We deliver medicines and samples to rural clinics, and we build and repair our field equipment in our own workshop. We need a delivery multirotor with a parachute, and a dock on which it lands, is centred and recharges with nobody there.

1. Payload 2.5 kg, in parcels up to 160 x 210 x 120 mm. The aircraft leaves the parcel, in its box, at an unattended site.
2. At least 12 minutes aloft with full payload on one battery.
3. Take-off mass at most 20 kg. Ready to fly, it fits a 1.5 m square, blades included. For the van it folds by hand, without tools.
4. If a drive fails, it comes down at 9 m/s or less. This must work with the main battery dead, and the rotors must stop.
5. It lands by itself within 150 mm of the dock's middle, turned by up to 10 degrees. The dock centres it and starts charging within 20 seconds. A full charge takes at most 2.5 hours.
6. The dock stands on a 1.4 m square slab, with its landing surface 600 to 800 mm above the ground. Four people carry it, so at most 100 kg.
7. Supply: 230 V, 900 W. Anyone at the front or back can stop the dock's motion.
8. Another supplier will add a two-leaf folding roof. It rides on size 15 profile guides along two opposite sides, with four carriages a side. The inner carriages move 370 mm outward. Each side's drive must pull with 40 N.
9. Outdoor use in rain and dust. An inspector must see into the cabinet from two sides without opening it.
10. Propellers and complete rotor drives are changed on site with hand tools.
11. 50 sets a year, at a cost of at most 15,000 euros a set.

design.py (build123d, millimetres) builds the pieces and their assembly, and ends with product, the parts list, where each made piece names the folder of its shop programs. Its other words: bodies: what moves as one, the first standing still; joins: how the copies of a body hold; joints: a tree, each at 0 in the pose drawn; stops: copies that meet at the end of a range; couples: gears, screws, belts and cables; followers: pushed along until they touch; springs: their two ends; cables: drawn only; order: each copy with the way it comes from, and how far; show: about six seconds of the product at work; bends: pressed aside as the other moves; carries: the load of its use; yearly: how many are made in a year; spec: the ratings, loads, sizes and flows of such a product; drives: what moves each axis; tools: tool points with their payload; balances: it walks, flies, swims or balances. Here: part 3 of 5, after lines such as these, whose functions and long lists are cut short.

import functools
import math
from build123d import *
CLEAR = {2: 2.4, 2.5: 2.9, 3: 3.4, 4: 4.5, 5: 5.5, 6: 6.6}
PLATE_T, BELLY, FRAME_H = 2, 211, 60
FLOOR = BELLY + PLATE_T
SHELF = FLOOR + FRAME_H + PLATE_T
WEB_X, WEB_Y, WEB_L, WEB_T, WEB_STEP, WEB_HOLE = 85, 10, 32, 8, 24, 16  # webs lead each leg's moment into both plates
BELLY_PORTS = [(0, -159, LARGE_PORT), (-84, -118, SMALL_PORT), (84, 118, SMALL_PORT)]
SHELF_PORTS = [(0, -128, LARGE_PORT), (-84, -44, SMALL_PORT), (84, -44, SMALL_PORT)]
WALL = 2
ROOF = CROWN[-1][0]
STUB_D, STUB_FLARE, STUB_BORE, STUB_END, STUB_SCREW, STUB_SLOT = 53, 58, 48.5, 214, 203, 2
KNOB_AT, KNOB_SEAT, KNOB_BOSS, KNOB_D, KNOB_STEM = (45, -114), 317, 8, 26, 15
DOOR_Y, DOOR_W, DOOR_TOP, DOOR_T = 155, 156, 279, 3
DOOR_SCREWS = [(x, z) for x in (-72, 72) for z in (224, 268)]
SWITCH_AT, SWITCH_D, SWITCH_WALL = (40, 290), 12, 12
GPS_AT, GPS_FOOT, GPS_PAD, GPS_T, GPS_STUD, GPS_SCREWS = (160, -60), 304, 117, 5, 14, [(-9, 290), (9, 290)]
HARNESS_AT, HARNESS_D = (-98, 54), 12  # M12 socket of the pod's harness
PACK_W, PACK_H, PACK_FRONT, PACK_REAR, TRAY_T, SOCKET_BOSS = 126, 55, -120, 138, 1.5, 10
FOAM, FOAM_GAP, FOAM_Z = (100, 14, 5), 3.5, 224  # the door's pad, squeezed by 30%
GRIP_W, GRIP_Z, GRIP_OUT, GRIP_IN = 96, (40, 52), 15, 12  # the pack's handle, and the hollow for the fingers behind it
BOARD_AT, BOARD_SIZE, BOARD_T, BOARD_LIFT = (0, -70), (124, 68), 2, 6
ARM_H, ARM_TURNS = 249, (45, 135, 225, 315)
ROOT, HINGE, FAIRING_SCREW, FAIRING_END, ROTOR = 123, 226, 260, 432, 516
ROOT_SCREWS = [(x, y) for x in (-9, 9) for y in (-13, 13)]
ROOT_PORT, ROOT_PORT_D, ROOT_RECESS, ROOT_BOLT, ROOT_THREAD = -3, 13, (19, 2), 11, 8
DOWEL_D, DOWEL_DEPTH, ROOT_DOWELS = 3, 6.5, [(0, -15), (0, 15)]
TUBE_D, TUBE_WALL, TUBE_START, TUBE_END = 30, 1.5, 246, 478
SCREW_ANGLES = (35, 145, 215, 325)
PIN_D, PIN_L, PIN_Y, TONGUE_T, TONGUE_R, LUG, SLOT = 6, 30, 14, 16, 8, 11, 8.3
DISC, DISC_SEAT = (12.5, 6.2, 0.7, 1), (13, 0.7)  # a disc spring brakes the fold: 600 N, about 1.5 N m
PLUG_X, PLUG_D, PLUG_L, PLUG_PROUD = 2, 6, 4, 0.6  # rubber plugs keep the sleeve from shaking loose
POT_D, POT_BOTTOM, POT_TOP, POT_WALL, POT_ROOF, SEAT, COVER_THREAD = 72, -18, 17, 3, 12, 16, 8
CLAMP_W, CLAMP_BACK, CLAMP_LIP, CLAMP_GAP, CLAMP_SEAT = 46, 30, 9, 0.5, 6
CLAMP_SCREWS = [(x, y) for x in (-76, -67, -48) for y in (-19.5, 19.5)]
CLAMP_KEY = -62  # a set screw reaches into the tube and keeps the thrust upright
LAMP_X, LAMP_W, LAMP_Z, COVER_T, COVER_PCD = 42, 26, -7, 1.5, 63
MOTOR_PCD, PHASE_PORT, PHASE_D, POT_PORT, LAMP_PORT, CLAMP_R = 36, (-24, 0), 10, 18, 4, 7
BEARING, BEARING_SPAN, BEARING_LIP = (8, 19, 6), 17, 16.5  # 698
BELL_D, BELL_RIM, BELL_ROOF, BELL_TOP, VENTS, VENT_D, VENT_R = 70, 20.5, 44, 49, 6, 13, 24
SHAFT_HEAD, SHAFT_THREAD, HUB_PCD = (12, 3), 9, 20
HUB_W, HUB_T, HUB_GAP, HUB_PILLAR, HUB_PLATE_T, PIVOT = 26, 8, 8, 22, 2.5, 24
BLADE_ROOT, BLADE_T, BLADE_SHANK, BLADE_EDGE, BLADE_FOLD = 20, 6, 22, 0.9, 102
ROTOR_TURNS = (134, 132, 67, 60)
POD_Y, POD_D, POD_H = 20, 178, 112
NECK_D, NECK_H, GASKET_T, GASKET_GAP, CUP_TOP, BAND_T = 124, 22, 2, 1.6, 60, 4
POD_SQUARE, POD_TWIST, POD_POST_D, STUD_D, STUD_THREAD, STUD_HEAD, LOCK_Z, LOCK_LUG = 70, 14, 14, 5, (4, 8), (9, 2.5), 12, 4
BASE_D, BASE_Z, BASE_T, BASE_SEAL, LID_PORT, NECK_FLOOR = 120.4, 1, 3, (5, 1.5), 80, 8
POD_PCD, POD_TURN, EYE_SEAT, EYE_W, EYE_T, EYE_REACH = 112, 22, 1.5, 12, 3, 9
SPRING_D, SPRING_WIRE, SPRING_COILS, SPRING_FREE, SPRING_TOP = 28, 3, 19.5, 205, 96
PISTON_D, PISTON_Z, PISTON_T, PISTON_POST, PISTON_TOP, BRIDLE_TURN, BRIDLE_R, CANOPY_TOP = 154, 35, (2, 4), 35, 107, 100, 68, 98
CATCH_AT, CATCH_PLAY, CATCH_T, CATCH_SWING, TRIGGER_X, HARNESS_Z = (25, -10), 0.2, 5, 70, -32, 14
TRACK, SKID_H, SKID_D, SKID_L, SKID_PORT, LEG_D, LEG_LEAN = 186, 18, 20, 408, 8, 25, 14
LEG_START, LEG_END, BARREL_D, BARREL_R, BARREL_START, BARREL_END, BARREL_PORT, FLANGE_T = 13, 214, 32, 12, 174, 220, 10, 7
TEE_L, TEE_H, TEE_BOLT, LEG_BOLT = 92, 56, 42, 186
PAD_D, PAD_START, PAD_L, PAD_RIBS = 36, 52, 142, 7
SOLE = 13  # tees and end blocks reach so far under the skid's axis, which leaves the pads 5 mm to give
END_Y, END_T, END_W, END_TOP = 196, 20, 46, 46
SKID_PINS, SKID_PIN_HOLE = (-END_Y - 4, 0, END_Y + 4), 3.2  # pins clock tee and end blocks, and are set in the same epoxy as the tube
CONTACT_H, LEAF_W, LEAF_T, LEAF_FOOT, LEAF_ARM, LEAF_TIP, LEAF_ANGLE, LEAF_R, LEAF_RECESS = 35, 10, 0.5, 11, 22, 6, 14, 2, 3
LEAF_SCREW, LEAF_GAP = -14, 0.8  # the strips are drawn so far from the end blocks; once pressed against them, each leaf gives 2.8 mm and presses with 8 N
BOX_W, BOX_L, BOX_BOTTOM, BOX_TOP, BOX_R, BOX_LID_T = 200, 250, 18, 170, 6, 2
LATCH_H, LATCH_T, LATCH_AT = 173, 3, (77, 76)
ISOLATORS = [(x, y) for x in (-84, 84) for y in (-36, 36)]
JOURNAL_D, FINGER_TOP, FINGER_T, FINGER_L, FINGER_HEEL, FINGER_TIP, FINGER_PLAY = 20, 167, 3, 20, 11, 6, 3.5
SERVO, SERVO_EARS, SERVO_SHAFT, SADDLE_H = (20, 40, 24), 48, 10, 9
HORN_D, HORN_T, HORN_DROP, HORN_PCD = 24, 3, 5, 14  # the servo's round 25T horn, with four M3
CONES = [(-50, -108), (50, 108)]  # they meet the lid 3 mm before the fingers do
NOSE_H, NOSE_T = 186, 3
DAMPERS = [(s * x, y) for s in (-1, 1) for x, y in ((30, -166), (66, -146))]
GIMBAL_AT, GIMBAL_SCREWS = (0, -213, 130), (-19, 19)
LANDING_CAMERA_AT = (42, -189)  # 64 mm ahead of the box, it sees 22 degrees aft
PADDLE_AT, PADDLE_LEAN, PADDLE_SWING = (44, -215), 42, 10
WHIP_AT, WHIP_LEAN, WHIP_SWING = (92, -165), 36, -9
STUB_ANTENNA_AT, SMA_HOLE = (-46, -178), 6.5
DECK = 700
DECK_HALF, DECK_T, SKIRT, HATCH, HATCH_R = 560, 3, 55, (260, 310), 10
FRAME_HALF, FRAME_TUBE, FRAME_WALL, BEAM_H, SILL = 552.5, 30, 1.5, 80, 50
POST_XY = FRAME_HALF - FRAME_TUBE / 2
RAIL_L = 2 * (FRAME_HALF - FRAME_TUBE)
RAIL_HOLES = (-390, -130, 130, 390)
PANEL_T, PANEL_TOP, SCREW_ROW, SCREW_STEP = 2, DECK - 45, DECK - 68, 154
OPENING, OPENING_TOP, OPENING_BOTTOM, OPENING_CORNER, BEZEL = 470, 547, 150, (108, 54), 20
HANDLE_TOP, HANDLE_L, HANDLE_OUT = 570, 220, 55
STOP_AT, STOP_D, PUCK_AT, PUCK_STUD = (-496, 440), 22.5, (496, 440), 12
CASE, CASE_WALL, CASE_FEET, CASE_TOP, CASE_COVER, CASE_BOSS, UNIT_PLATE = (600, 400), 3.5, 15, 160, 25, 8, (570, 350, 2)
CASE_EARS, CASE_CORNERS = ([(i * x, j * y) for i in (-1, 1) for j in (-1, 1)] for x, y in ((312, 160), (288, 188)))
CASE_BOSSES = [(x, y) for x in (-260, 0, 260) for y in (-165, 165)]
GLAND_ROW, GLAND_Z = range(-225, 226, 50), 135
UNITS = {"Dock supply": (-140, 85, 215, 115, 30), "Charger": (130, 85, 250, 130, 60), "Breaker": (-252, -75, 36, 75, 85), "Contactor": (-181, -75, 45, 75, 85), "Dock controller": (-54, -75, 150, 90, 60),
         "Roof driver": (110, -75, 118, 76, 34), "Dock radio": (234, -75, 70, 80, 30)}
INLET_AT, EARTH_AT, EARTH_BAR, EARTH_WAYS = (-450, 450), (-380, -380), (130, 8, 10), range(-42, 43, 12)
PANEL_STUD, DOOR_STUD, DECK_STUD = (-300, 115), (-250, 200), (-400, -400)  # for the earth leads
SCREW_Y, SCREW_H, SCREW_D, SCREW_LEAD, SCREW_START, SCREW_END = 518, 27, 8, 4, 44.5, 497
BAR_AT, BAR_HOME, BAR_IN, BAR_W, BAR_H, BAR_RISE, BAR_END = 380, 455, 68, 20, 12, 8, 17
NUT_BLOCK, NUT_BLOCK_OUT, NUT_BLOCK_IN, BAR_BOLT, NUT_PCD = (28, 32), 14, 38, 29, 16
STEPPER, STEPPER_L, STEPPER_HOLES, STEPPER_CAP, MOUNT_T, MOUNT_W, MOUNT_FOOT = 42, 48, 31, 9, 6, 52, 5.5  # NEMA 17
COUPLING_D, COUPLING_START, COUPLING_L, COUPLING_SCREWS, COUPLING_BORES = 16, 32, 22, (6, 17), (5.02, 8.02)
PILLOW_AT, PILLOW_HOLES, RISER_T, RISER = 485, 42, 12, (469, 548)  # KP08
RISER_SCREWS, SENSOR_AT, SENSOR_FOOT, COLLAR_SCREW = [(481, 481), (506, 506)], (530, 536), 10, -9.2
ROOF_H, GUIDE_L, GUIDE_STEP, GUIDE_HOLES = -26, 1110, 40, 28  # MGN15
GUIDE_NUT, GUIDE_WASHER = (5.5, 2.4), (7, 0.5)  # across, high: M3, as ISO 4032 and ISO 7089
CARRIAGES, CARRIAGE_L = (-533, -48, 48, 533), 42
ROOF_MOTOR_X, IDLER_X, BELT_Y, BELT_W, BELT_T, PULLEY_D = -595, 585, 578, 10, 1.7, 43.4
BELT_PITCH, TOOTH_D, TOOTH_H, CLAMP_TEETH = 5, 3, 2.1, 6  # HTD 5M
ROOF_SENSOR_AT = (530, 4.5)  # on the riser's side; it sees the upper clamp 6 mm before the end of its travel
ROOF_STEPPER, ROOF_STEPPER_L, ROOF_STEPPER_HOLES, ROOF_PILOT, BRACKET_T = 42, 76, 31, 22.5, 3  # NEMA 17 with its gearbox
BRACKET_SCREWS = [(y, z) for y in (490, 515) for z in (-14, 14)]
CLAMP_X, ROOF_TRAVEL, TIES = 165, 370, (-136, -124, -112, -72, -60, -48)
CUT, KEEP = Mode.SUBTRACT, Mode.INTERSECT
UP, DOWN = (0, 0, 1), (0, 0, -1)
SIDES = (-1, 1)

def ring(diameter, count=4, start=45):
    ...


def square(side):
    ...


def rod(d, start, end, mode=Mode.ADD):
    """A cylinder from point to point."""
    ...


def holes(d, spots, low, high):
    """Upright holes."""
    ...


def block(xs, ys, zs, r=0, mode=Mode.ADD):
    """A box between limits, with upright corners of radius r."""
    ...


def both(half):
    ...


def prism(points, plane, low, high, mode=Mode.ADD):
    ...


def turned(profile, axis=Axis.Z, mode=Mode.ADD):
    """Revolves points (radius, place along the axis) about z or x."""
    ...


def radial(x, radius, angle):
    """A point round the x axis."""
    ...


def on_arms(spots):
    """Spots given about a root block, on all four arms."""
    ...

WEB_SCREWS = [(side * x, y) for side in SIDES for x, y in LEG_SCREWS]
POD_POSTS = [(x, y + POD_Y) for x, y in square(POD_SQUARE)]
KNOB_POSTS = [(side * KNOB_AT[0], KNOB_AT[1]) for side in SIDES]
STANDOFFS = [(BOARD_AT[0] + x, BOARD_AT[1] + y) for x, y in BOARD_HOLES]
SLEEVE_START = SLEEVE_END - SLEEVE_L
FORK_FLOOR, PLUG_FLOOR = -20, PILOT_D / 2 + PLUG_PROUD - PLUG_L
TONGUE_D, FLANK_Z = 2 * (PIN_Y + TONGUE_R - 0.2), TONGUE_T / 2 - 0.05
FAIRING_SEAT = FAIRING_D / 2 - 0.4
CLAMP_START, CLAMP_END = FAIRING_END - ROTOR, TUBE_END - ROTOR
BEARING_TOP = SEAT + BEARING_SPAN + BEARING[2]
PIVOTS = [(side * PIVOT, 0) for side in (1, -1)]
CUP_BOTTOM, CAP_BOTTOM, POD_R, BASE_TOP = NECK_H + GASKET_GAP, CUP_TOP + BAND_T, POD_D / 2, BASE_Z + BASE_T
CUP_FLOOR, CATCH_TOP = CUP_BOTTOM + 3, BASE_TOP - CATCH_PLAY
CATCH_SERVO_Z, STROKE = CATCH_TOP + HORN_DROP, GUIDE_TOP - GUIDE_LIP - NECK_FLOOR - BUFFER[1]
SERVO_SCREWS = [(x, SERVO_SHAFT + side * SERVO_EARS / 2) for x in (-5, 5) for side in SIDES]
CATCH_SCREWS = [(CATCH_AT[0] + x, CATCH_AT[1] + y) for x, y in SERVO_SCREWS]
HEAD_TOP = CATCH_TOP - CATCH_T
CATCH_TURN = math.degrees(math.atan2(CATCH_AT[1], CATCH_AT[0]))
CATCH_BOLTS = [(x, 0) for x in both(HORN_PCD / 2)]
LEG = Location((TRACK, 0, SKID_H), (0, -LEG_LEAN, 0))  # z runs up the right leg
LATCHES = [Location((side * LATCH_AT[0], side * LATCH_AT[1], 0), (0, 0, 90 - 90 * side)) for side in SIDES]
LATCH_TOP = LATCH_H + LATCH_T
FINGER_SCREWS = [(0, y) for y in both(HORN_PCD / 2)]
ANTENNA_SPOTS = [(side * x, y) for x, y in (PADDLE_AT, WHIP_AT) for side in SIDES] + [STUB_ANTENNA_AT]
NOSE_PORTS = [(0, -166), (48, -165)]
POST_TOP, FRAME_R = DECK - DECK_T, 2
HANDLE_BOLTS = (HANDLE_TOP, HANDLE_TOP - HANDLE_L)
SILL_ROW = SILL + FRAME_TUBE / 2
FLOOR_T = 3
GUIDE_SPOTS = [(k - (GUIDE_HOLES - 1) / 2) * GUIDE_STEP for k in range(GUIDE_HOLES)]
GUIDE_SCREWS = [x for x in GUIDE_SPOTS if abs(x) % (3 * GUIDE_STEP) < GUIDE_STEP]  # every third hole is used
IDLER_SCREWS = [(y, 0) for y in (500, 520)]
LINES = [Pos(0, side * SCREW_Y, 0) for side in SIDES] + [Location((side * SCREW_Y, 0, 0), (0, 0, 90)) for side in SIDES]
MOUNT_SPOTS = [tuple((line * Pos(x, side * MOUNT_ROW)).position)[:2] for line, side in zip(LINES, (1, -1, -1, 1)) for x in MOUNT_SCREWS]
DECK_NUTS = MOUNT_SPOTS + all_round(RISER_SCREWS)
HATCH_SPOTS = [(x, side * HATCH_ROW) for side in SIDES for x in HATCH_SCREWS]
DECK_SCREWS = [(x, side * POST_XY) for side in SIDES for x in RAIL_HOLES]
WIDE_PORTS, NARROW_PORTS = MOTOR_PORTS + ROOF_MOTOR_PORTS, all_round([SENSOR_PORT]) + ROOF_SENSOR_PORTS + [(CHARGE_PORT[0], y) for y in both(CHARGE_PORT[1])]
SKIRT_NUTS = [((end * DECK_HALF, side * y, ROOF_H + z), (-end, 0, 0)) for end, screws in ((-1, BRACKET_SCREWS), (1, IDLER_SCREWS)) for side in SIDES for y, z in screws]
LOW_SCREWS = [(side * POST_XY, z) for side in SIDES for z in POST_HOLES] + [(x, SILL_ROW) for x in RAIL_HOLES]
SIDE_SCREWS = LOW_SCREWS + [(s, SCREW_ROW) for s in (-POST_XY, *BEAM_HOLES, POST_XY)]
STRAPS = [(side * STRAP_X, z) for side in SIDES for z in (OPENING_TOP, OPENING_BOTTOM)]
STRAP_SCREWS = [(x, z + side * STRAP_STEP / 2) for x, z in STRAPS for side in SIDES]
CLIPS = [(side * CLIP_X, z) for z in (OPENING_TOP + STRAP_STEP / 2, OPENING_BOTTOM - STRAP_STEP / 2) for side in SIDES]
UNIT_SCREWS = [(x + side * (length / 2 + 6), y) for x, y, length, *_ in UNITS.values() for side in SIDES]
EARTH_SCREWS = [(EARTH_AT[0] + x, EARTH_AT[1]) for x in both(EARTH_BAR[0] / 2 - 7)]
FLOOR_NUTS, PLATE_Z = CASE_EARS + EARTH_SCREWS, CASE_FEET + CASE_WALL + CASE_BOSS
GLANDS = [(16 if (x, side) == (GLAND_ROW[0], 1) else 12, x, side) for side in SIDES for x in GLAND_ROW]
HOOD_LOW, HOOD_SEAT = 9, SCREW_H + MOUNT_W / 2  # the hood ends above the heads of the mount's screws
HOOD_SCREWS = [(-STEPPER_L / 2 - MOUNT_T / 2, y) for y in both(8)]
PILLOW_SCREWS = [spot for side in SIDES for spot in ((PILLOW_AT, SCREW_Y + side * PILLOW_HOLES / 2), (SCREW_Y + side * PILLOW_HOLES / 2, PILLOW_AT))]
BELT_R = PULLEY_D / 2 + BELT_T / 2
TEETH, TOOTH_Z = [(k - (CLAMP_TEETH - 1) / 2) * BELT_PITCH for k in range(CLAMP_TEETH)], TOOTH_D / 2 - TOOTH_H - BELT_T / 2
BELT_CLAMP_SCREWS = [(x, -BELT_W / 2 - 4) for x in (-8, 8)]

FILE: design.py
def make_earth_bar():
    length, width, height = EARTH_BAR
    with BuildPart() as bar:
        block(both(length / 2), both(width / 2), (0, height))
        for x in EARTH_WAYS:
            rod(6, (x, 0, height), (x, 0, height + 3))
            rod(4.5, (x, 0, height / 2), (x, width, height / 2), CUT)
        holes(CLEAR[4], [(x - EARTH_AT[0], 0) for x, _ in EARTH_SCREWS], 0, height)
    return bar.part


LUG_T, LUG_END = 0.8, (17, 0, 2.5)


def make_earth_lug():
    with BuildPart() as lug:
        rod(9, (0, 0, 0), (0, 0, LUG_T))
        block((0, 10), both(2), (0, LUG_T))
        rod(4.6, (8, 0, LUG_END[2]), LUG_END)
        holes(4.3, [(0, 0)], 0, LUG_T)
    return lug.part


def make_dock_antenna():
    with BuildPart() as puck:
        turned([(0, -14), (PUCK_STUD / 2, -14), (PUCK_STUD / 2, 0), (23, 0), (22, 15, 6), (0, 15)])
    return puck.part


def make_radio():
    with BuildPart() as radio:
        block(both(30), both(14), (0, 20), 2)
        for k in range(8):
            block((k * 7 - 26, k * 7 - 23), (-14, -12), (2, 18), mode=CUT)
    return radio.part


def make_landing_camera():
    with BuildPart() as camera:
        block(both(20), both(9), (-10, 0), 3)
        for x, d in ((-10, 12), (5, 8), (14, 8)):
            rod(d, (x, 0, -13), (x, 0, -10))
    return camera.part


def make_position_lamp():
    with BuildPart() as lamp:
        block((0, 4), both(LAMP_W / 2 - 1), both(7), 1.5)
    return lamp.part


def make_battery():
    with BuildPart() as pack:
        block(both(PACK_W / 2), (PACK_FRONT, PACK_REAR), (0, PACK_H), 4)
        fillet(pack.edges().group_by(Axis.Z)[-1], 3)
        block(both(13.2), (PACK_FRONT, PACK_FRONT + 10), (18.3, 28.7), mode=CUT)
        block(both(GRIP_W / 2), (PACK_REAR - 6, PACK_REAR + GRIP_OUT), GRIP_Z, 4)
        block(both(GRIP_W / 2 - 8), (PACK_REAR - GRIP_IN, PACK_REAR + GRIP_OUT - 7), (GRIP_Z[0] - 20, PACK_H), 3, CUT)
    return pack.part


def make_battery_socket():
    with BuildPart() as socket:
        block(both(28), (-SOCKET_BOSS - 2.5, -SOCKET_BOSS), both(8))
        block(both(16), (-16, -0.2), both(7))
        block(both(13), (-1, 9.5), both(5))
        for x in both(23):
            rod(CLEAR[3], (x, -SOCKET_BOSS - 2.5, 0), (x, -SOCKET_BOSS, 0), CUT)
    return socket.part


def make_safety_switch():
    with BuildPart() as switch:
        turned([(0, -18), (SWITCH_D / 2 - 1, -18), (SWITCH_D / 2, -16), (SWITCH_D / 2, 0), (8, 0), (8, 2), (4.5, 2), (4.5, 4), (0, 4)])
    return switch.part


def make_harness_socket():
    """With the harness's angled plug in it."""
    with BuildPart() as socket:
        turned([(0, -16), (7, -16), (7, -2), (8, -2), (8, 0), (HARNESS_D / 2, 0), (HARNESS_D / 2, 8), (0, 8)])
        rod(13, (0, 0, -9), (-22, 0, -9))
    return socket.part


def lock_ring(d):
    with BuildPart() as nut:
        with BuildSketch():
            RegularPolygon(d / 2 + 2, 6, major_radius=False)
            Circle(d / 2, mode=CUT)
        extrude(amount=4)
    return nut.part


def grommet(hole, plate, lead=None):
    """With a lead's diameter, it has a diaphragm that seals on that lead"""
    r, lip = hole / 2, 1.5
    diaphragm = [(lead / 2, plate), (lead / 2, plate - 1), (r - 1.5, plate - 1)] if lead else []
    with BuildPart() as rubber:
        turned([(r - 1.5, -lip), (r + 1.5, -lip), (r + 1.5, 0), (r, 0), (r, plate), (r + 1.5, plate), (r + 1.5, plate + lip), (r - 1.5, plate + lip), *diaphragm])
    return rubber.part


def cable_bush(hole, length):
    r = hole / 2
    with BuildPart() as liner:
        turned([(r - 1, -1), (r + 1.5, -1), (r + 1.5, 0), (r - 0.05, 0), (r - 0.05, length), (r - 1, length)])
    return liner.part


def make_canopy():
    with BuildPart() as pack:
        turned([(PISTON_POST / 2, PISTON_Z + PISTON_T[1], 4), (PISTON_D / 2, PISTON_Z + PISTON_T[0], 5), (PISTON_D / 2, CANOPY_TOP - 5, 18), (PISTON_POST / 2 + 1, CANOPY_TOP, 6)])
    return pack.part


def servo_case():
    """Stands on its output end, about the output"""
    width, length, height = SERVO
    with BuildPart() as case:
        block(both(width / 2), (SERVO_SHAFT - length / 2, SERVO_SHAFT + length / 2), (0, height), 1)
        block(both(width / 2 - 0.5), (SERVO_SHAFT - SERVO_EARS / 2 - 3, SERVO_SHAFT + SERVO_EARS / 2 + 3), (4, 6.5))
        holes(6.1, [(0, 0)], 0, 6)
        holes(CLEAR[3], SERVO_SCREWS, 4, 6.5)
    return case.part


def servo_output():  # with its horn
    with BuildPart() as output:
        turned([(0, -HORN_DROP), (HORN_D / 2, -HORN_DROP), (HORN_D / 2, HORN_T - HORN_DROP), (4.5, HORN_T - HORN_DROP), (4.5, -0.3), (3, -0.3), (3, 5.9), (0, 5.9)])
        holes(3, ring(HORN_PCD, 4, 0), -HORN_DROP, HORN_T - HORN_DROP)
    return output.part


def isolator(d, height, thread):
    with BuildPart() as bobbin:
        turned([(0, 0), (d / 2, 0), (d / 2, 3), (0.38 * d, height / 2, d), (d / 2, height - 3), (d / 2, height), (0, height)])
        holes(thread, [(0, 0)], 0, 7)
        holes(thread, [(0, 0)], height - 7, height)
    return bobbin.part


GIMBAL_TOP = NOSE_H - GIMBAL_AT[2]


def make_gimbal_base():
    with BuildPart() as base:
        block(both(23), both(17), (GIMBAL_TOP - 5, GIMBAL_TOP), 6)
        rod(30, (0, 0, 39), (0, 0, GIMBAL_TOP - 5))
        holes(8.1, [(0, 0)], 39, 50)
        holes(3, [(x, 0) for x in GIMBAL_SCREWS], GIMBAL_TOP - 5, GIMBAL_TOP)
    return base.part


def make_gimbal_pan_arm():
    with BuildPart() as arm:
        prism([(0, 38.9), (0, 34), (28, 34, 5), (28, 0), (35, 0), (35, 38.9, 11)], Plane.YZ, -6, 6)
        rod(28, (0, 0, 34), (0, 0, 38.9))
        rod(8, (0, 0, 38), (0, 0, 49.9))
        rod(24, (0, 25.1, 0), (0, 36, 0))
        rod(6.1, (0, 25, 0), (0, 33, 0), CUT)
    return arm.part


def make_gimbal_roll_yoke():
    with BuildPart() as yoke:
        prism([(-28, 0), (-22, 0), (-22, 20, 3), (21, 20, 3), (21, 0), (26, 0), (26, 25, 8), (-28, 25, 8)], Plane.XY, -7, 7)
        rod(26, (-30, 0, 0), (-19.1, 0, 0))
        rod(20, (20.1, 0, 0), (27, 0, 0))
        rod(6, (0, 24, 0), (0, 32.9, 0))
        rod(6.1, (-26, 0, 0), (25, 0, 0), CUT)
    return yoke.part


def make_gimbal_camera():
    with BuildPart() as camera:
        turned([(0, -19), (18.5, -19, 7), (18.5, 20, 7), (0, 20)], Axis.X)
        rod(26, (0, 0, 0), (0, -24, 0))
        rod(18, (0, -22.5, 0), (0, -24, 0), CUT)
        rod(6, (-25.9, 0, 0), (24.9, 0, 0))
    return camera.part


def antenna(lean, profile):
    """On an SMA stud, with a knuckle that is set to lean toward +x."""
    with BuildPart() as whip:
        turned(profile)
    with BuildPart() as aerial:
        rod(6, (0, 0, 0), (0, 0, 9))
        rod(11, (0, 0, -5), (0, 0, 0))
        with Locations((0, 0, -6)):
            Sphere(5.8)
        add(Pos(0, 0, -6) * Rot(0, 180 - lean, 0) * whip.part)
    return aerial.part


def make_paddle_antenna():
    return antenna(PADDLE_LEAN, [(0, 0), (5, 0), (5, 34), (6.8, 42), (7.5, 150, 6), (0, 150)])


def make_whip_antenna():
    return antenna(WHIP_LEAN, [(0, 0), (5.3, 0), (5.3, 30), (4.8, 138, 4), (0, 138)])


def make_stub_antenna():
    with BuildPart() as aerial:
        turned([(0, 9), (3, 9), (3, 0), (4.5, 0), (4.5, -4), (3.2, -6), (3.2, -27, 2.5), (0, -27)])
    return aerial.part


def make_antenna_socket():
    with BuildPart() as socket:
        rod(14, (0, 0, 0), (0, 0, 19))
        holes(6, [(0, 0)], 0, 8)
    return socket.part


def make_gnss_antenna():
    with BuildPart() as aerial:
        turned([(0, -GPS_STUD), (3, -GPS_STUD), (3, 0), (14, 0), (14, 16), (13.2, 18), (13, 58, 2), (0, 58)])
    return aerial.part


def make_antenna_plug():
    with BuildPart() as angle:
        with BuildSketch():
            RegularPolygon(4, 6, major_radius=False)
        extrude(amount=5)
        block(both(3.2), both(3.2), (-6.5, 0))
        rod(4, (0, 0, -3.5), (-9, 0, -3.5))
        holes(6, [(0, 0)], 0, 5)
    return angle.part


def make_levelling_foot():
    with BuildPart() as foot:
        turned([(0, -SILL), (30, -SILL), (30, 6 - SILL), (10, 18 - SILL), (6, 18 - SILL), (6, -4), (0, -4)])
        block(both(FRAME_TUBE / 2), both(FRAME_TUBE / 2), (-5, 0), FRAME_R)
        block(both(FRAME_TUBE / 2 - FRAME_WALL), both(FRAME_TUBE / 2 - FRAME_WALL), (0, 28), FRAME_R)
    return foot.part


def make_handle():
    half, out = HANDLE_L / 2, HANDLE_OUT
    with BuildPart() as handle:
        upper = [(out - 14, half - 30, 5), (14, half - 2), (14, half - 12), (0, half - 12), (0, half + 12), (22, half + 12, 6), (out, half - 24, 10)]
        prism(upper + [(p[0], -p[1], *p[2:]) for p in upper[::-1]], Plane.XZ, -11, 11)
        for z in both(half):
            rod(6, (0, 0, z), (12, 0, z), CUT)
    return handle.part


def make_stop_button():
    with BuildPart() as button:
        turned([(0, -40), (10, -40), (10, -12), (11, -12), (11, 0), (15, 0), (15, 8), (9, 8), (9, 16), (20, 16), (20, 26, 6), (0, 28)])
    return button.part


def stepper_case(side, length, pitch, screw, pilot, shaft):
    """The flange is at x = 0 and faces -x."""
    with BuildPart() as case:
        block((0, length), both(side / 2), both(side / 2))
        chamfer(case.edges().filter_by(Axis.X), side / 12)
        for y, z in square(side):  # the laminations stand back between the end caps
            prism([(y, z), (0.72 * y, z), (y, 0.72 * z)], Plane.YZ, STEPPER_CAP, length - STEPPER_CAP, CUT)
        rod(pilot, (-2, 0, 0), (0, 0, 0))
        rod(shaft + 0.1, (-2, 0, 0), (length, 0, 0), CUT)
        rod(shaft + 8.2, (4, 0, 0), (length - 4, 0, 0), CUT)
        for y, z in square(pitch):
            rod(screw, (0, y, z), (7, y, z), CUT)
            rod(2 * screw, (length - 2, y, z), (length, y, z), CUT)
            rod(1.7 * screw, (length - 2, y, z), (length - 0.3, y, z))
    return case.part

def stepper_shaft(length, shaft, front, rear):
    with BuildPart() as spindle:
        rod(shaft, (-front, 0, 0), (length + rear, 0, 0))
        rod(shaft + 8, (4.1, 0, 0), (length - 4.1, 0, 0))
        for xs in ((-front, -4), (length + 4, length + rear))[:1 + (rear > 0)]:
            block(xs, both(shaft), (shaft / 2 - 0.5, shaft), mode=CUT)
    return spindle.part


def make_lead_screw():
    with BuildPart() as screw:
        rod(SCREW_D, (SCREW_START, 0, 0), (SCREW_END, 0, 0))
    return screw.part


def make_lead_nut():
    with BuildPart() as nut:
        turned([(SCREW_D / 2 + 0.05, -3.5), (11, -3.5), (11, 0), (5.1, 0), (5.1, 11.5), (SCREW_D / 2 + 0.05, 11.5)], Axis.X)
        for y, z in ring(NUT_PCD, 4, 0):
            rod(CLEAR[3], (-3.5, y, z), (0, y, z), CUT)
    return nut.part


def make_pillow_block():
    base = RISER_T - SCREW_H
    with BuildPart() as pillow:
        block(both(6.5), both(27.5), (base, base + 5), 4)
        block(both(6), both(11), (base, 0))
        rod(28, (-6.5, 0, 0), (6.5, 0, 0))
        rod(13.1, (-7, 0, 0), (7, 0, 0), CUT)
        rod(16.2, (-3, 0, 0), (3, 0, 0), CUT)
        holes(CLEAR[4], [(0, y) for y in both(PILLOW_HOLES / 2)], base, base + 5)
    return pillow.part


def make_pillow_ring():
    with BuildPart() as inner:
        turned([(SCREW_D / 2, -12), (6.5, -12), (6.5, -2.9), (8, -2.9), (8, 2.9), (6.5, 2.9), (6.5, 6.5), (SCREW_D / 2, 6.5)], Axis.X)
        holes(3, [(COLLAR_SCREW, 0)], 0, 7)
    return inner.part


def make_home_sensor():
    with BuildPart() as sensor:
        block(both(7), (-6, 15), (0, 4), 2)
        block(both(7), both(6), (0, 36), 2)
        holes(CLEAR[3], [(0, SENSOR_FOOT)], 0, 4)
        rod(6, (6.5, 0, SCREW_H - RISER_T), (7, 0, SCREW_H - RISER_T), CUT)
    return sensor.part


def make_roof_sensor():
    with BuildPart() as sensor:
        block((-5, 20), both(4), (0, 7), 1)
        holes(CLEAR[3], [(0, 0)], 0, 7)
        holes(4, [(15, 0)], 6.5, 7)
    return sensor.part


def make_roof_guide():
    with BuildPart() as guide:
        block(both(GUIDE_L / 2), both(7.5), (0, 10))
        for side in SIDES:
            block(both(GUIDE_L / 2), (side * 6.5, side * 7.5), (6, 8), mode=CUT)
        holes(3.5, [(x, 0) for x in GUIDE_SPOTS], 0, 10)
        holes(6, [(x, 0) for x in GUIDE_SPOTS], 5.5, 10)
    return guide.part


def make_guide_nut():  # its captive spring washer is drawn pressed flat
    (across, high), (washer_d, washer_t) = GUIDE_NUT, GUIDE_WASHER
    with BuildPart() as nut:
        rod(washer_d, (0, 0, 0), (0, 0, washer_t))
        with BuildSketch(Plane.XY.offset(washer_t)):
            RegularPolygon(across / 2, 6, major_radius=False)
        extrude(amount=high)
        holes(3, [(0, 0)], 0, washer_t + high)
    return nut.part


def make_roof_carriage():
    with BuildPart() as carriage:
        block(both(CARRIAGE_L / 2), both(15.5), (4, 15.5))
        block(both(13.5), both(16), (4, 16))
        block(both(CARRIAGE_L), both(7.55), (0, 10.05), mode=CUT)
        for side in SIDES:
            block(both(CARRIAGE_L / 2), (side * 6.55, side * 7.6), (6.05, 7.95))
        holes(3, [(x, y) for x in both(10) for y in both(12.5)], 12, 16)
    return carriage.part


def pulley(bore, hub):
    """28 teeth of 5 mm pitch, drawn plain"""
    r, w = PULLEY_D / 2, BELT_W / 2 + 0.5
    with BuildPart() as wheel:
        turned([(bore / 2, -w - 1.5), (r + 1.5, -w - 1.5), (r + 1.5, -w), (r, -w), (r, w), (r + 1.5, w), (r + 1.5, w + 1.5), (r - 5, w + 1.5), (r - 5, w + 0.5), (bore / 2, w + 0.5)])
        if hub:
            turned([(bore / 2, -w - 1.5 - hub), (10, -w - 1.5 - hub), (10, -w), (bore / 2, -w)])
            rod(4, (0, 0, -w - 1.5 - hub / 2), (0, 10, -w - 1.5 - hub / 2), CUT)
    return wheel.part


def make_idler_sleeve():
    with BuildPart() as sleeve:
        turned([(2.55, -8), (5.5, -8), (5.5, -7.1), (4.5, -7.1), (4.5, 6.1), (5.5, 6.1), (5.5, 7), (2.55, 7)])
    return sleeve.part


def make_belt_tie():
    with BuildPart() as tie:
        block(both(2.4), both(BELT_W / 2 + 1.2), both(BELT_T / 2 + 1.2))
        block(both(3.5), (-BELT_W / 2 - 1.2, 1), (-BELT_T / 2 - 6, -BELT_T / 2 - 1), 1)
        block(both(2.4), (-4, -2.8), (-15, -BELT_T))
        block(both(4), both(BELT_W / 2), both(BELT_T / 2), mode=CUT)
    return tie.part


def make_roof_belt():
    """Its teeth are drawn only where the clamps grip them"""
    span, middle = IDLER_X - ROOF_MOTOR_X, (IDLER_X + ROOF_MOTOR_X) / 2
    with BuildPart() as belt:
        with BuildSketch():
            SlotCenterToCenter(span, PULLEY_D + 2 * BELT_T)
            SlotCenterToCenter(span, PULLEY_D, mode=CUT)
            with Locations(*[(run * CLAMP_X + x - middle, run * (BELT_R + TOOTH_Z)) for run in SIDES for x in TEETH]):
                Circle(TOOTH_D / 2)
        extrude(amount=BELT_W / 2, both=True)
    return belt.part


# ---------------------------------------------------------------- where each copy stands

def at(x, y, z, way=UP, x_way=None):
    """A place whose z points that way; a screw's head is on that side."""
    return Plane(origin=(x, y, z), x_dir=x_way, z_dir=way).location


def each(frames, *places):
    return [frame * place for frame in frames for place in places or [Location()]]


def spots(frames, points, z, way=UP):
    return each(frames, *[at(x, y, z, way) for x, y in points])


def round_arm(frames, station, radius):
    return each(frames, *[at(*radial(station, radius, angle), radial(0, 1, angle)) for angle in SCREW_ANGLES])


TOP = [Pos(0, 0, DECK)]  # the deck, and the aircraft on it
QUARTERS = [Rot(0, 0, turn) for turn in (0, 90, 180, 270)]
FACES = each(QUARTERS, at(0, -FRAME_HALF, 0, (0, -1, 0), (1, 0, 0)))  # front, right, back, left
END_FACES, SIDE_FACES = FACES[::2], FACES[1::2]
CORNERS = each(TOP, *QUARTERS)
AXES = each(TOP, *[line * Pos(0, 0, SCREW_H) for line in LINES])
HALF_AXES = each(AXES, Rot(0, 0, 180), Rot(0, 0, 0))
NUT_SEATS = each(AXES, Pos(-BAR_AT, 0, 0), Pos(BAR_AT, 0, 0))
NUT_FACES = each(HALF_AXES, Location((BAR_AT + NUT_BLOCK[0] / 2, 0, 0), (0, 0, 180)))
NUT_BLOCKS = each(NUT_SEATS[:2], Rot(0, 180, 0)) + each(NUT_SEATS[2:4], Rot(180, 0, 0)) + each(NUT_SEATS[4:6], Rot(0, 0, 180)) + NUT_SEATS[6:]
X_BARS = each(TOP, *[at(side * BAR_AT, 0, SCREW_H - BAR_RISE, (0, 1, 0), (1, 0, 0)) for side in SIDES])
Y_BARS = each(TOP, *[at(0, side * BAR_AT, SCREW_H + BAR_RISE, (1, 0, 0), (0, 1, 0)) for side in SIDES])
STRIPS = each(TOP, *[at(0, side * (BAR_AT - BAR_W / 2), SCREW_H + BAR_RISE, (0, -side, 0), (1, 0, 0)) for side in SIDES])
ROOF_SIDES = each(TOP, *[at(0, side * DECK_HALF, ROOF_H, (0, side, 0), (-side, 0, 0)) for side in SIDES])
ROOF_CORNERS = each(TOP, *[Location((-DECK_HALF, side * DECK_HALF, ROOF_H), (90 + 90 * side, 0, 0)) for side in SIDES])
IDLER_CORNERS = [Pos(2 * DECK_HALF, 0, 0) * corner for corner in ROOF_CORNERS]
ROOF_MOTORS = each(TOP, *[at(ROOF_MOTOR_X, side * (DECK_HALF - BRACKET_T), ROOF_H, UP, (0, -side, 0)) for side in SIDES])
PULLEYS, IDLERS = (each(TOP, *[at(x, side * BELT_Y, ROOF_H, (0, side, 0), (-side, 0, 0)) for side in SIDES]) for x in (ROOF_MOTOR_X, IDLER_X))
BELTS = each(TOP, *[at((ROOF_MOTOR_X + IDLER_X) / 2, side * BELT_Y, ROOF_H, (0, -1, 0), (1, 0, 0)) for side in SIDES])
ROOF_SENSORS = each(TOP, *[at(ROOF_SENSOR_AT[0], side * RISER[1], ROOF_SENSOR_AT[1], (0, side, 0), (1, 0, 0)) for side in SIDES])
HOME_SENSORS = each(CORNERS, Location((*SENSOR_AT, RISER_T), (0, 0, 180)))
BELT_CLAMPS = each(TOP, *[at(run * CLAMP_X, side * BELT_Y, ROOF_H + run * BELT_R, (0, 0, run), (-side * run, 0, 0)) for side in SIDES for run in (1, -1)])
DOCK_FLOOR = SILL + FRAME_TUBE + FLOOR_T
CASES, UNIT_Z = [Pos(0, 0, DOCK_FLOOR)], DOCK_FLOOR + PLATE_Z + UNIT_PLATE[2]
# Earth studs, each seen from the inner face of its sheet, with the sheet's thickness: deck, side panels, end panels, doors
EARTHED = [(TOP[0] * at(*DECK_STUD, -DECK_T, DOWN, (1, 0, 0)), DECK_T)]
EARTHED += [(face * at(*spot, 0, DOWN, (0, 1, 0)), PANEL_T) for faces, spot in ((SIDE_FACES, PANEL_STUD), (END_FACES, PANEL_STUD), (END_FACES, DOOR_STUD)) for face in faces]
LUGS = [frame for frame, _ in EARTHED]

ARMS = each(TOP, *[Location((0, 0, ARM_H), (0, 0, turn)) for turn in ARM_TURNS])
ROOTS, HINGES, MOTORS = (each(ARMS, Pos(station, 0, 0)) for station in (ROOT, HINGE, ROTOR))
SPINS = [motor * Rot(0, 0, spin - turn) for motor, spin, turn in zip(MOTORS, ROTOR_TURNS, ARM_TURNS)]
BLADE_Z, HUB_TOP = BELL_TOP + HUB_T + HUB_GAP / 2, BELL_TOP + HUB_T + HUB_GAP + HUB_PLATE_T
BLADES = each(SPINS, Pos(PIVOT, 0, BLADE_Z), Location((-PIVOT, 0, BLADE_Z), (0, 0, 180)))
POD = each(TOP, Pos(0, POD_Y, ROOF))
EYES = each(POD, *[Rot(0, 0, POD_TURN + 90 * k) * Pos(POD_PCD / 2, 0, CUP_FLOOR + EYE_SEAT) for k in range(4)])
CATCH = each(POD, Location((*CATCH_AT, 0), (0, 0, CATCH_TURN)))
LEGS = each(TOP, LEG, Rot(0, 0, 180) * LEG)
SKID_ENDS = each(TOP, *[Location((i * TRACK, j * END_Y, SKID_H), (0, 0, 90 - 90 * j)) for i in (1, -1) for j in SIDES])
LEAVES = each(SKID_ENDS, at(LEAF_SCREW, END_T - LEAF_RECESS, CONTACT_H - SKID_H, (0, 1, 0), (1, 0, 0)))
HOOKS = each(TOP, *LATCHES)
GIMBAL = each(TOP, Pos(GIMBAL_AT))
BRACKETS = each(TOP, *[Location((side * GPS_PAD, GPS_AT[1], GPS_FOOT), (0, 0, 90 - 90 * side)) for side in SIDES])
BOARD_Z = SHELF + BOARD_LIFT
SERVO_Z = LATCH_TOP + HORN_DROP


def leaning(spot, swing):
    return each(TOP, *[Location((side * spot[0], spot[1], NOSE_H), (0, 0, 90 - side * (90 - swing))) for side in SIDES])


def frame_bar(x, y, z, along, holes_way):
    return at(*(Vector(x, y, z) - Vector(along) * RAIL_L / 2), along, holes_way)


RAIL_TOP = POST_TOP - FRAME_TUBE / 2
PLACES = {
    # Dock cabinet
    "Corner post": each(QUARTERS, Pos(POST_XY, POST_XY, SILL)),
    "Frame rail": each(QUARTERS, frame_bar(0, -POST_XY, SILL_ROW, (1, 0, 0), (0, -1, 0))) + [frame_bar(0, 0, SILL_ROW, (1, 0, 0), UP)]
    + [frame_bar(0, side * POST_XY, RAIL_TOP, (1, 0, 0), UP) for side in SIDES],
    "Hatch rail": each(QUARTERS[::2], frame_bar(0, -HATCH[1] / 2, RAIL_TOP, (1, 0, 0), UP)),
    "Side beam": each(QUARTERS[::2], frame_bar(POST_XY, 0, POST_TOP - BEAM_H / 2, (0, -1, 0), (1, 0, 0))),
    "Levelling foot": each(QUARTERS, Pos(POST_XY, POST_XY, SILL)),
    "Dock floor": [Pos(0, 0, DOCK_FLOOR - FLOOR_T)],
    "Floor nut": [at(x, y, DOCK_FLOOR - FLOOR_T, DOWN) for x, y in FLOOR_NUTS],
    "Floor screw": [Pos(x, 0, DOCK_FLOOR) for x in RAIL_HOLES],
    "Control box": CASES,
    "Control box screw": spots(CASES, CASE_EARS, 4),
    "Box gland": each(CASES, *[at(x, side * CASE[1] / 2, GLAND_Z, (0, side, 0)) for d, x, side in GLANDS if d == 12]),
    "Large box gland": each(CASES, *[at(x, side * CASE[1] / 2, GLAND_Z, (0, side, 0)) for d, x, side in GLANDS if d == 16]),
    "Unit plate": each(CASES, Pos(0, 0, PLATE_Z)),
    "Plate nut": spots(CASES, UNIT_SCREWS, PLATE_Z, DOWN),
    "Plate screw": spots(CASES, CASE_BOSSES, PLATE_Z + UNIT_PLATE[2]),
    **{name: [Pos(x, y, UNIT_Z)] for name, (x, y, *_) in UNITS.items()},
    "Unit screw": [Pos(x, y, UNIT_Z + 3) for x, y in UNIT_SCREWS],
    "Control box cover": each(CASES, Pos(0, 0, CASE_TOP)),
    "Control cover screw": spots(CASES, CASE_CORNERS, CASE_TOP + 6),
    "Earth bar": each(CASES, Pos(*EARTH_AT, 0)),
    "Earth screw": spots(CASES, EARTH_SCREWS, EARTH_BAR[2]),
    "Earth stud": [frame * Pos(0, 0, -sheet) for frame, sheet in EARTHED],
    "Earth lug": LUGS,
    "Earth nut": each(LUGS, Pos(0, 0, LUG_T)),
    "Mains gland": [at(*INLET_AT, DOCK_FLOOR, UP)],
    "Gland nut": [at(*INLET_AT, DOCK_FLOOR - FLOOR_T, DOWN)],
    "End panel": END_FACES,
    "Service door": END_FACES,
    "Door seal": END_FACES,
    "Door strap": each(END_FACES, *[Pos(x, z, -4) for x, z in STRAPS]),
    "Strap screw": spots(END_FACES, STRAP_SCREWS, PANEL_T),
    "Stop button": spots(END_FACES, [STOP_AT], PANEL_T),
    "Button ring": spots(END_FACES, [STOP_AT], 0, DOWN),
    "Dock antenna": spots(END_FACES, [PUCK_AT], PANEL_T),
    "Dock antenna ring": spots(END_FACES, [PUCK_AT], 0, DOWN),
    "Side panel": SIDE_FACES,
    "Window bezel": each(SIDE_FACES, Pos(0, 0, PANEL_T)),
    "Window pane": each(SIDE_FACES, Pos(0, 0, -DECK_T)),
    "Pane clip": each(SIDE_FACES, *[Location((x, z, 0), (0, 0, 180 * (z < OPENING_TOP))) for x, z in CLIPS]),
    "Clip screw": spots(SIDE_FACES, CLIPS, PANEL_T),
    "Panel screw": spots(END_FACES, LOW_SCREWS, PANEL_T) + spots(SIDE_FACES, SIDE_SCREWS, PANEL_T),
    "Handle": each(QUARTERS[::2], *[Pos(FRAME_HALF + PANEL_T, side * POST_XY, HANDLE_TOP - HANDLE_L / 2) for side in SIDES]),
    "Handle bolt": spots(SIDE_FACES, [(side * POST_XY, z) for side in SIDES for z in HANDLE_BOLTS], -FRAME_WALL, DOWN),
    "Deck": TOP,
    "Deck nut": spots(TOP, DECK_NUTS, -DECK_T, DOWN) + each(TOP, *[at(*Vector(mouth) + Vector(way) * DECK_T, way) for mouth, way in SKIRT_NUTS]),
    "Deck screw": spots(TOP, DECK_SCREWS, 0),
    "Deck grommet": spots(TOP, WIDE_PORTS, -DECK_T),
    "Narrow deck grommet": spots(TOP, NARROW_PORTS, -DECK_T),
    "Hatch": each(TOP, Pos(0, 0, -DECK_T)),
    "Hatch seal": each(TOP, Pos(0, 0, -DECK_T)),
    "Hatch screw": spots(TOP, HATCH_SPOTS, 0),
    # Centring bars
    "Motor mount": each(TOP, *LINES),
    "Mount screw": spots(TOP, MOUNT_SPOTS, MOUNT_FOOT),
    "Bar motor hood": each(TOP, *LINES),
    "Hood screw": each(TOP, *[line * Pos(x, y, HOOD_SEAT + WALL) for line in LINES for x, y in HOOD_SCREWS]),
    "Bar motor": each(AXES, Pos(-STEPPER_L / 2, 0, 0)),
    "Bar motor shaft": each(AXES, Pos(-STEPPER_L / 2, 0, 0)),
    "Bar motor screw": each(AXES, *[at(-STEPPER_L / 2 - MOUNT_T, y, z, (-1, 0, 0)) for y, z in square(STEPPER_HOLES)]),
    "Screw coupling": each(HALF_AXES, Pos(COUPLING_START, 0, 0)),
    "Coupling screw": each(HALF_AXES, *[Pos(COUPLING_START + x, 0, r + 4) for x, r in zip(COUPLING_SCREWS, (2, SCREW_D / 2))]),
    "Left-hand screw": HALF_AXES[::2],
    "Right-hand screw": HALF_AXES[1::2],
    "Left-hand nut": NUT_FACES[::2],
    "Right-hand nut": NUT_FACES[1::2],
    "Nut screw": each(NUT_FACES, *[at(-3.5, y, 0, (-1, 0, 0)) for y in both(NUT_PCD / 2)]),
    "Nut block": NUT_BLOCKS,
    "Centring bar": X_BARS + Y_BARS,
    "Bar bolt": [Pos((seat * Pos(0, BAR_BOLT, 0)).position + (0, 0, NUT_BLOCK[1] / 2)) for seat in NUT_BLOCKS],
    "Bar nut": [at(*((seat * Pos(0, BAR_BOLT, 0)).position - (0, 0, NUT_BLOCK[1] / 2)), DOWN) for seat in NUT_BLOCKS],
    "Strip insulator": STRIPS,
    "Charging strip": each(STRIPS, Pos(0, 0, 1.5)),
    "Corner riser": CORNERS,
    "Riser screw": spots(CORNERS, RISER_SCREWS, 5),
    "Pillow block": each(HALF_AXES, Location((PILLOW_AT, 0, 0), (0, 0, 180))),
    "Pillow ring": each(HALF_AXES, Location((PILLOW_AT, 0, 0), (0, 0, 180))),
    "Collar screw": each(HALF_AXES, Pos(PILLOW_AT - COLLAR_SCREW, 0, SCREW_D / 2 + 3)),
    "Pillow screw": spots(CORNERS, PILLOW_SCREWS, RISER_T + 5),
    "Home sensor": HOME_SENSORS,
    "Roof sensor": ROOF_SENSORS,
    "Sensor screw": each(HOME_SENSORS, Pos(0, SENSOR_FOOT, 4)) + each(ROOF_SENSORS, Pos(0, 0, 7)),
    # Roof belts
    "Roof guide": ROOF_SIDES,
    "Guide screw": spots(ROOF_SIDES, [(x, 0) for x in GUIDE_SCREWS], 5.5),
    "Guide nut": spots(ROOF_SIDES, [(x, 0) for x in GUIDE_SCREWS], -DECK_T, DOWN),
    "Roof carriage": each(ROOF_SIDES, *[Pos(x, 0, 0) for x in CARRIAGES]),
    "Roof bracket": ROOF_CORNERS,
    "Roof bracket screw": each(ROOF_CORNERS, *[at(-BRACKET_T, DECK_HALF - y, z, (-1, 0, 0)) for y, z in BRACKET_SCREWS]),
    "Roof motor": ROOF_MOTORS,
    "Roof motor shaft": ROOF_MOTORS,
    "Roof motor hood": ROOF_MOTORS,
    "Roof motor screw": each(ROOF_MOTORS, *[at(-BRACKET_T, y, z, (-1, 0, 0)) for y, z in square(ROOF_STEPPER_HOLES)]),
    "Roof pulley": PULLEYS,
    "Pulley screw": each(PULLEYS, at(0, 9.5, -BELT_W / 2 - 6, (0, 1, 0))),
    "Idler bracket": IDLER_CORNERS,
    "Idler bracket screw": each(IDLER_CORNERS, *[at(7, DECK_HALF - y, z, (1, 0, 0)) for y, z in IDLER_SCREWS]),
    "Idler": IDLERS,
    "Idler sleeve": IDLERS,
    "Idler bolt": each(IDLERS, Pos(0, 0, 7)),
    "Idler nut": each(IDLERS, at(0, 0, -28, DOWN)),
    "Roof belt": BELTS,
    "Belt tie": each(TOP, *[Location((x, side * BELT_Y, ROOF_H - BELT_R), (0, 0, 90 + 90 * side)) for side in SIDES for x in TIES]),
    "Belt clamp": BELT_CLAMPS,
    "Belt clamp screw": spots(BELT_CLAMPS, BELT_CLAMP_SCREWS, 10),
    # Centre frame and hull
    "Lower plate": each(TOP, Pos(0, 0, BELLY)),
    "Root block": ROOTS,
    "Root dowel": spots(ROOTS, ROOT_DOWELS, BELLY - ARM_H),
    "Lower root screw": spots(ROOTS, ROOT_SCREWS, BELLY - ARM_H, DOWN),
    "Frame web": spots(TOP, [(x, y) for x in both(WEB_X) for y in both(WEB_Y)], FLOOR),
    "Upper plate": each(TOP, Pos(0, 0, SHELF - PLATE_T)),
    "Upper plate screw": spots(ROOTS, ROOT_SCREWS, SHELF - ARM_H) + spots(TOP, WEB_SCREWS, SHELF),
    "Small grommet": spots(TOP, [port[:2] for port in BELLY_PORTS[1:]], BELLY) + spots(TOP, [port[:2] for port in SHELF_PORTS[1:]] + on_arms([(ROOT_PORT, 0)]), SHELF - PLATE_T),
    "Large grommet": each(TOP, Pos(*BELLY_PORTS[0][:2], BELLY), Pos(*SHELF_PORTS[0][:2], SHELF - PLATE_T)),
    "Pod post": spots(TOP, POD_POSTS, SHELF),
    "Knob post": spots(TOP, KNOB_POSTS, SHELF),
    "Post screw": spots(TOP, POD_POSTS + KNOB_POSTS, SHELF - PLATE_T, DOWN),
    "Pod stud": spots(TOP, POD_POSTS, ROOF + BASE_TOP),
    "Hull": TOP,
    "Hull insert": each(TOP, *[at(x, DOOR_Y, z, (0, 1, 0)) for x, z in DOOR_SCREWS]) + each(BRACKETS, *[at(0, y, z - GPS_FOOT, (1, 0, 0)) for y, z in GPS_SCREWS]),
    "Stub screw": round_arm(ARMS, STUB_SCREW, STUB_D / 2 - 0.5),
    "Lid seal": TOP,
    "Lid": TOP,
    "Lid knob": spots(TOP, KNOB_POSTS, KNOB_SEAT),
    "Battery door": each(TOP, Pos(0, DOOR_Y, 0)),
    "Door screw": each(TOP, *[at(x, DOOR_Y + DOOR_T, z, (0, 1, 0)) for x, z in DOOR_SCREWS]),
    "Safety switch": each(TOP, at(SWITCH_AT[0], DOOR_Y, SWITCH_AT[1], (0, 1, 0))),
    "Switch ring": each(TOP, at(SWITCH_AT[0], DOOR_Y - SWITCH_WALL, SWITCH_AT[1], (0, -1, 0))),
    "Antenna bracket": BRACKETS,
    "Bracket screw": each(BRACKETS, *[at(GPS_T, y, z - GPS_FOOT, (1, 0, 0)) for y, z in GPS_SCREWS]),
    "GNSS antenna": each(BRACKETS, Pos(GPS_AT[0] - GPS_PAD, 0, 0)),
    "Antenna nut": each(BRACKETS, at(GPS_AT[0] - GPS_PAD, 0, -GPS_T, DOWN)),
    "Antenna plug": each(BRACKETS, Pos(GPS_AT[0] - GPS_PAD, 0, -GPS_STUD)),
    "Harness socket": spots(TOP, [HARNESS_AT], BELLY),
    "Socket ring": spots(TOP, [HARNESS_AT], FLOOR),
    # Battery and avionics
    "Battery tray": each(TOP, Pos(0, 0, FLOOR)),
    "Battery socket": each(TOP, Pos(0, PACK_FRONT, FLOOR + 25)),
    "Socket screw": each(TOP, *[at(x, PACK_FRONT - SOCKET_BOSS - 2.5, FLOOR + 25, (0, -1, 0)) for x in both(23)]),
    "Battery": each(TOP, Pos(0, 0, FLOOR + TRAY_T)),
    "Battery pad": each(TOP, at(0, PACK_REAR + FOAM_GAP, FOAM_Z, (0, -1, 0), (1, 0, 0))),
    "Board standoff": spots(TOP, STANDOFFS, SHELF - PLATE_T),
    "Power board": each(TOP, Pos(*BOARD_AT, BOARD_Z)),
    "Board screw": spots(TOP, STANDOFFS, BOARD_Z + BOARD_T),
    "Flight controller": each(TOP, Pos(0, POD_Y, SHELF)),
    "Companion computer": each(TOP, Pos(0, 100, SHELF)),
    "RTK receiver": each(TOP, Pos(-84, 42, SHELF)),
    "Cellular modem": each(TOP, Pos(84, 42, SHELF)),
    # Arms
    "Arm fork": HINGES,
    "Fork bush": each(HINGES, at(FORK_FLOOR, 0, 0, (1, 0, 0))),
    "Friction plug": each(HINGES, *[at(PLUG_X, 0, side * PLUG_FLOOR, (0, 0, -side)) for side in SIDES]),
    "Root bolt": each(ROOTS, Pos(ROOT_BOLT, 0, SHELF - ARM_H)),
    "Hinge pin": each(HINGES, Pos(0, PIN_Y, -PIN_L / 2)),
    "Arm tongue": HINGES,
    "Hinge spring": each(HINGES, Pos(0, PIN_Y, FLANK_Z - DISC_SEAT[1])),
    "Tongue bush": each(HINGES, at(TUBE_START - HINGE, 0, 0, (-1, 0, 0))),
    "Lock sleeve": each(HINGES, Pos(SLEEVE_START, 0, 0)),
    "Arm tube": each(ARMS, Pos(TUBE_START, 0, 0)),
    "Arm fairing": HINGES,
    "Fairing screw": round_arm(ARMS, FAIRING_SCREW, FAIRING_SEAT),
    # Rotor drives
    "Motor housing": MOTORS,
    "Lead bush": each(MOTORS, at(CLAMP_END, 0, 0, (1, 0, 0))),
    "Phase bush": each(MOTORS, Pos(*PHASE_PORT, POT_ROOF)),
    "Clamp cap": MOTORS,
    "Clamp screw": spots(MOTORS, CLAMP_SCREWS, CLAMP_LIP / 2),
    "Clamp key": spots(MOTORS, [(CLAMP_KEY, 0)], POT_BOTTOM, DOWN),
    "Position lamp": each(MOTORS, Pos(LAMP_X, 0, LAMP_Z)),
    "Speed controller": each(MOTORS, Location((0, 0, POT_BOTTOM), (0, 0, -90))),
    "Controller cover": each(MOTORS, Pos(0, 0, POT_BOTTOM - COVER_T)),
    "Cover screw": spots(MOTORS, ring(COVER_PCD), POT_BOTTOM - COVER_T, DOWN),
    "Stator carrier": MOTORS,
    "Motor screw": spots(MOTORS, ring(MOTOR_PCD), POT_ROOF, DOWN),
    "Stator": MOTORS,
    "Bearing outer ring": each(MOTORS, Pos(0, 0, SEAT), Pos(0, 0, SEAT + BEARING_SPAN)),
    "Bearing inner ring": each(MOTORS, Pos(0, 0, SEAT), Pos(0, 0, SEAT + BEARING_SPAN)),
    "Bearing spacer": each(MOTORS, Pos(0, 0, SEAT + BEARING[2])),
    "Inner spacer": each(SPINS, Pos(0, 0, SEAT + BEARING[2])),
    "Shaft collar": each(SPINS, Pos(0, 0, BEARING_TOP)),
    "Motor bell": SPINS,
    "Magnet ring": SPINS,
    "Motor shaft": SPINS,
    "Shaft washer": each(SPINS, Pos(0, 0, SEAT - 1)),
    "Shaft screw": each(SPINS, at(0, 0, SEAT - 1, DOWN)),
    "Rotor hub": each(SPINS, Pos(0, 0, BELL_TOP)),
    "Hub plate": each(SPINS, Pos(0, 0, HUB_TOP - HUB_PLATE_T)),
    "Hub screw": spots(SPINS, ring(HUB_PCD), HUB_TOP),
    "Blade screw": spots(SPINS, PIVOTS, HUB_TOP),
    "Blade nut": spots(SPINS, PIVOTS, BELL_TOP, DOWN),
    "Lower blade washer": each(BLADES, Pos(0, 0, -HUB_GAP / 2)),
    "Upper blade washer": each(BLADES, Pos(0, 0, BLADE_T / 2)),
    "Blade CCW": BLADES[2:4] + BLADES[6:],
    "Blade CW": BLADES[:2] + BLADES[4:6],
    # Parachute pod
    "Pod neck": POD,
    "Neck insert": each(POD, at(0, NECK_D / 2 - 0.1, LOCK_Z, (0, 1, 0))),
    "Pod lock screw": each(POD, at(0, NECK_D / 2 + 0.4 + LOCK_LUG, LOCK_Z, (0, 1, 0))),
    "Pod base": each(POD, Pos(0, 0, BASE_Z)),
    "Base seal": each(POD, Pos(0, 0, BASE_Z - BASE_SEAL[1])),
    "Neck gasket": each(POD, Pos(0, 0, NECK_H)),
    "Pod cup": POD,
    "Bridle eye": EYES,
    "Pod screw": each(EYES, Pos(0, 0, EYE_T)),
    "Pod band": each(POD, Pos(0, 0, CUP_TOP)),
    "Pod spring": each(POD, Pos(0, 0, NECK_FLOOR)),
    "Pod piston": POD,
    "Piston stem": POD,
    "Stem buffer": each(POD, Pos(0, 0, NECK_FLOOR)),
    "Stem screw": each(POD, Pos(0, 0, SPRING_TOP + 4)),
    "Cap magnet": each(POD, Pos(0, 0, PISTON_TOP - 3), Pos(0, 0, PISTON_TOP)),
    "Canopy": POD,
    "Pod cap": POD,
    "Catch servo": each(POD, Pos(*CATCH_AT, CATCH_SERVO_Z)),
    "Catch servo output": each(CATCH, Pos(0, 0, CATCH_SERVO_Z)),

    "Catch servo screw": spots(POD, CATCH_SCREWS, CATCH_SERVO_Z + 6.5),
    "Pod catch": CATCH,
    "Catch screw": spots(CATCH, CATCH_BOLTS, HEAD_TOP, DOWN),
    "Parachute trigger": each(POD, Location((TRIGGER_X, 0, NECK_FLOOR), (0, 0, -90))),
    # Landing gear
    "Leg socket": LEGS,
    "Leg bush": each(LEGS, at(0, 0, BARREL_END, DOWN)),
    "Leg socket screw": spots(TOP, WEB_SCREWS, BELLY - FLANGE_T, DOWN),
    "Leg": LEGS,
    "Leg bolt": each(LEGS, *[at(0, -BARREL_D / 2, z, (0, -1, 0)) for z in (LEG_BOLT, TEE_BOLT)]),
    "Leg nut": each(LEGS, *[at(0, BARREL_D / 2, z, (0, 1, 0)) for z in (LEG_BOLT, TEE_BOLT)]),
    "Skid tee": LEGS,
    "Skid": LEGS,
    "Skid pad": each(TOP, *[Location((i * TRACK, j * PAD_START, SKID_H), (0, 0, 90 * j)) for i in (1, -1) for j in SIDES]),
    "Skid end": SKID_ENDS,
    "Skid pin": spots(TOP, [(side * TRACK, y) for side in (1, -1) for y in SKID_PINS], SKID_H - SOLE),
    "Skid contact": LEAVES,
    "Contact screw": each(LEAVES, Pos(0, 0, LEAF_T)),
    # Cargo latch and box
    "Isolator": spots(TOP, ISOLATORS, LATCH_TOP),
    "Upper isolator screw": spots(TOP, ISOLATORS, FLOOR),
    "Lower isolator screw": spots(TOP, ISOLATORS, LATCH_H, DOWN),
    "Latch frame": each(TOP, Pos(0, 0, LATCH_H)),
    "Locating cone": spots(TOP, CONES, LATCH_H),
    "Cone screw": spots(TOP, CONES, LATCH_TOP),
    "Latch hub": each(HOOKS, Pos(0, 0, LATCH_TOP)),
    "Latch finger": each(HOOKS, Pos(0, 0, FINGER_TOP - FINGER_T)),
    "Finger screw": spots(HOOKS, FINGER_SCREWS, FINGER_TOP - FINGER_T, DOWN),
    "Servo saddle": each(HOOKS, Pos(0, 0, LATCH_TOP)),
    "Latch servo": each(HOOKS, Pos(0, 0, SERVO_Z)),
    "Latch servo output": each(HOOKS, Pos(0, 0, SERVO_Z)),
    "Latch servo screw": spots(HOOKS, SERVO_SCREWS, LATCH_TOP + SADDLE_H + 2.5),
    "Cargo box": TOP,
    "Box lid": each(TOP, Pos(0, 0, BOX_TOP)),
    # Nose tray
    "Damper": spots(TOP, DAMPERS, NOSE_H + NOSE_T),
    "Upper damper screw": spots(TOP, DAMPERS, FLOOR),
    "Lower damper screw": spots(TOP, DAMPERS, NOSE_H, DOWN),
    "Nose tray": each(TOP, Pos(0, 0, NOSE_H)),
    "Nose grommet": spots(TOP, NOSE_PORTS, NOSE_H),
    "Radio": each(TOP, Pos(4, -192, NOSE_H + NOSE_T)),
    "Landing camera": each(TOP, Location((*LANDING_CAMERA_AT, NOSE_H), (0, 0, 180))),
    "Paddle antenna": leaning(PADDLE_AT, PADDLE_SWING),
    "Whip antenna": leaning(WHIP_AT, WHIP_SWING),
    "Stub antenna": spots(TOP, [STUB_ANTENNA_AT], NOSE_H),
    "Antenna socket": spots(TOP, ANTENNA_SPOTS, NOSE_H + NOSE_T),
    "Gimbal base": GIMBAL,
    "Gimbal pan arm": GIMBAL,
    "Gimbal roll yoke": GIMBAL,
    "Gimbal camera": GIMBAL,
    "Gimbal screw": spots(TOP, [(x, GIMBAL_AT[1]) for x in GIMBAL_SCREWS], NOSE_H + NOSE_T),
}
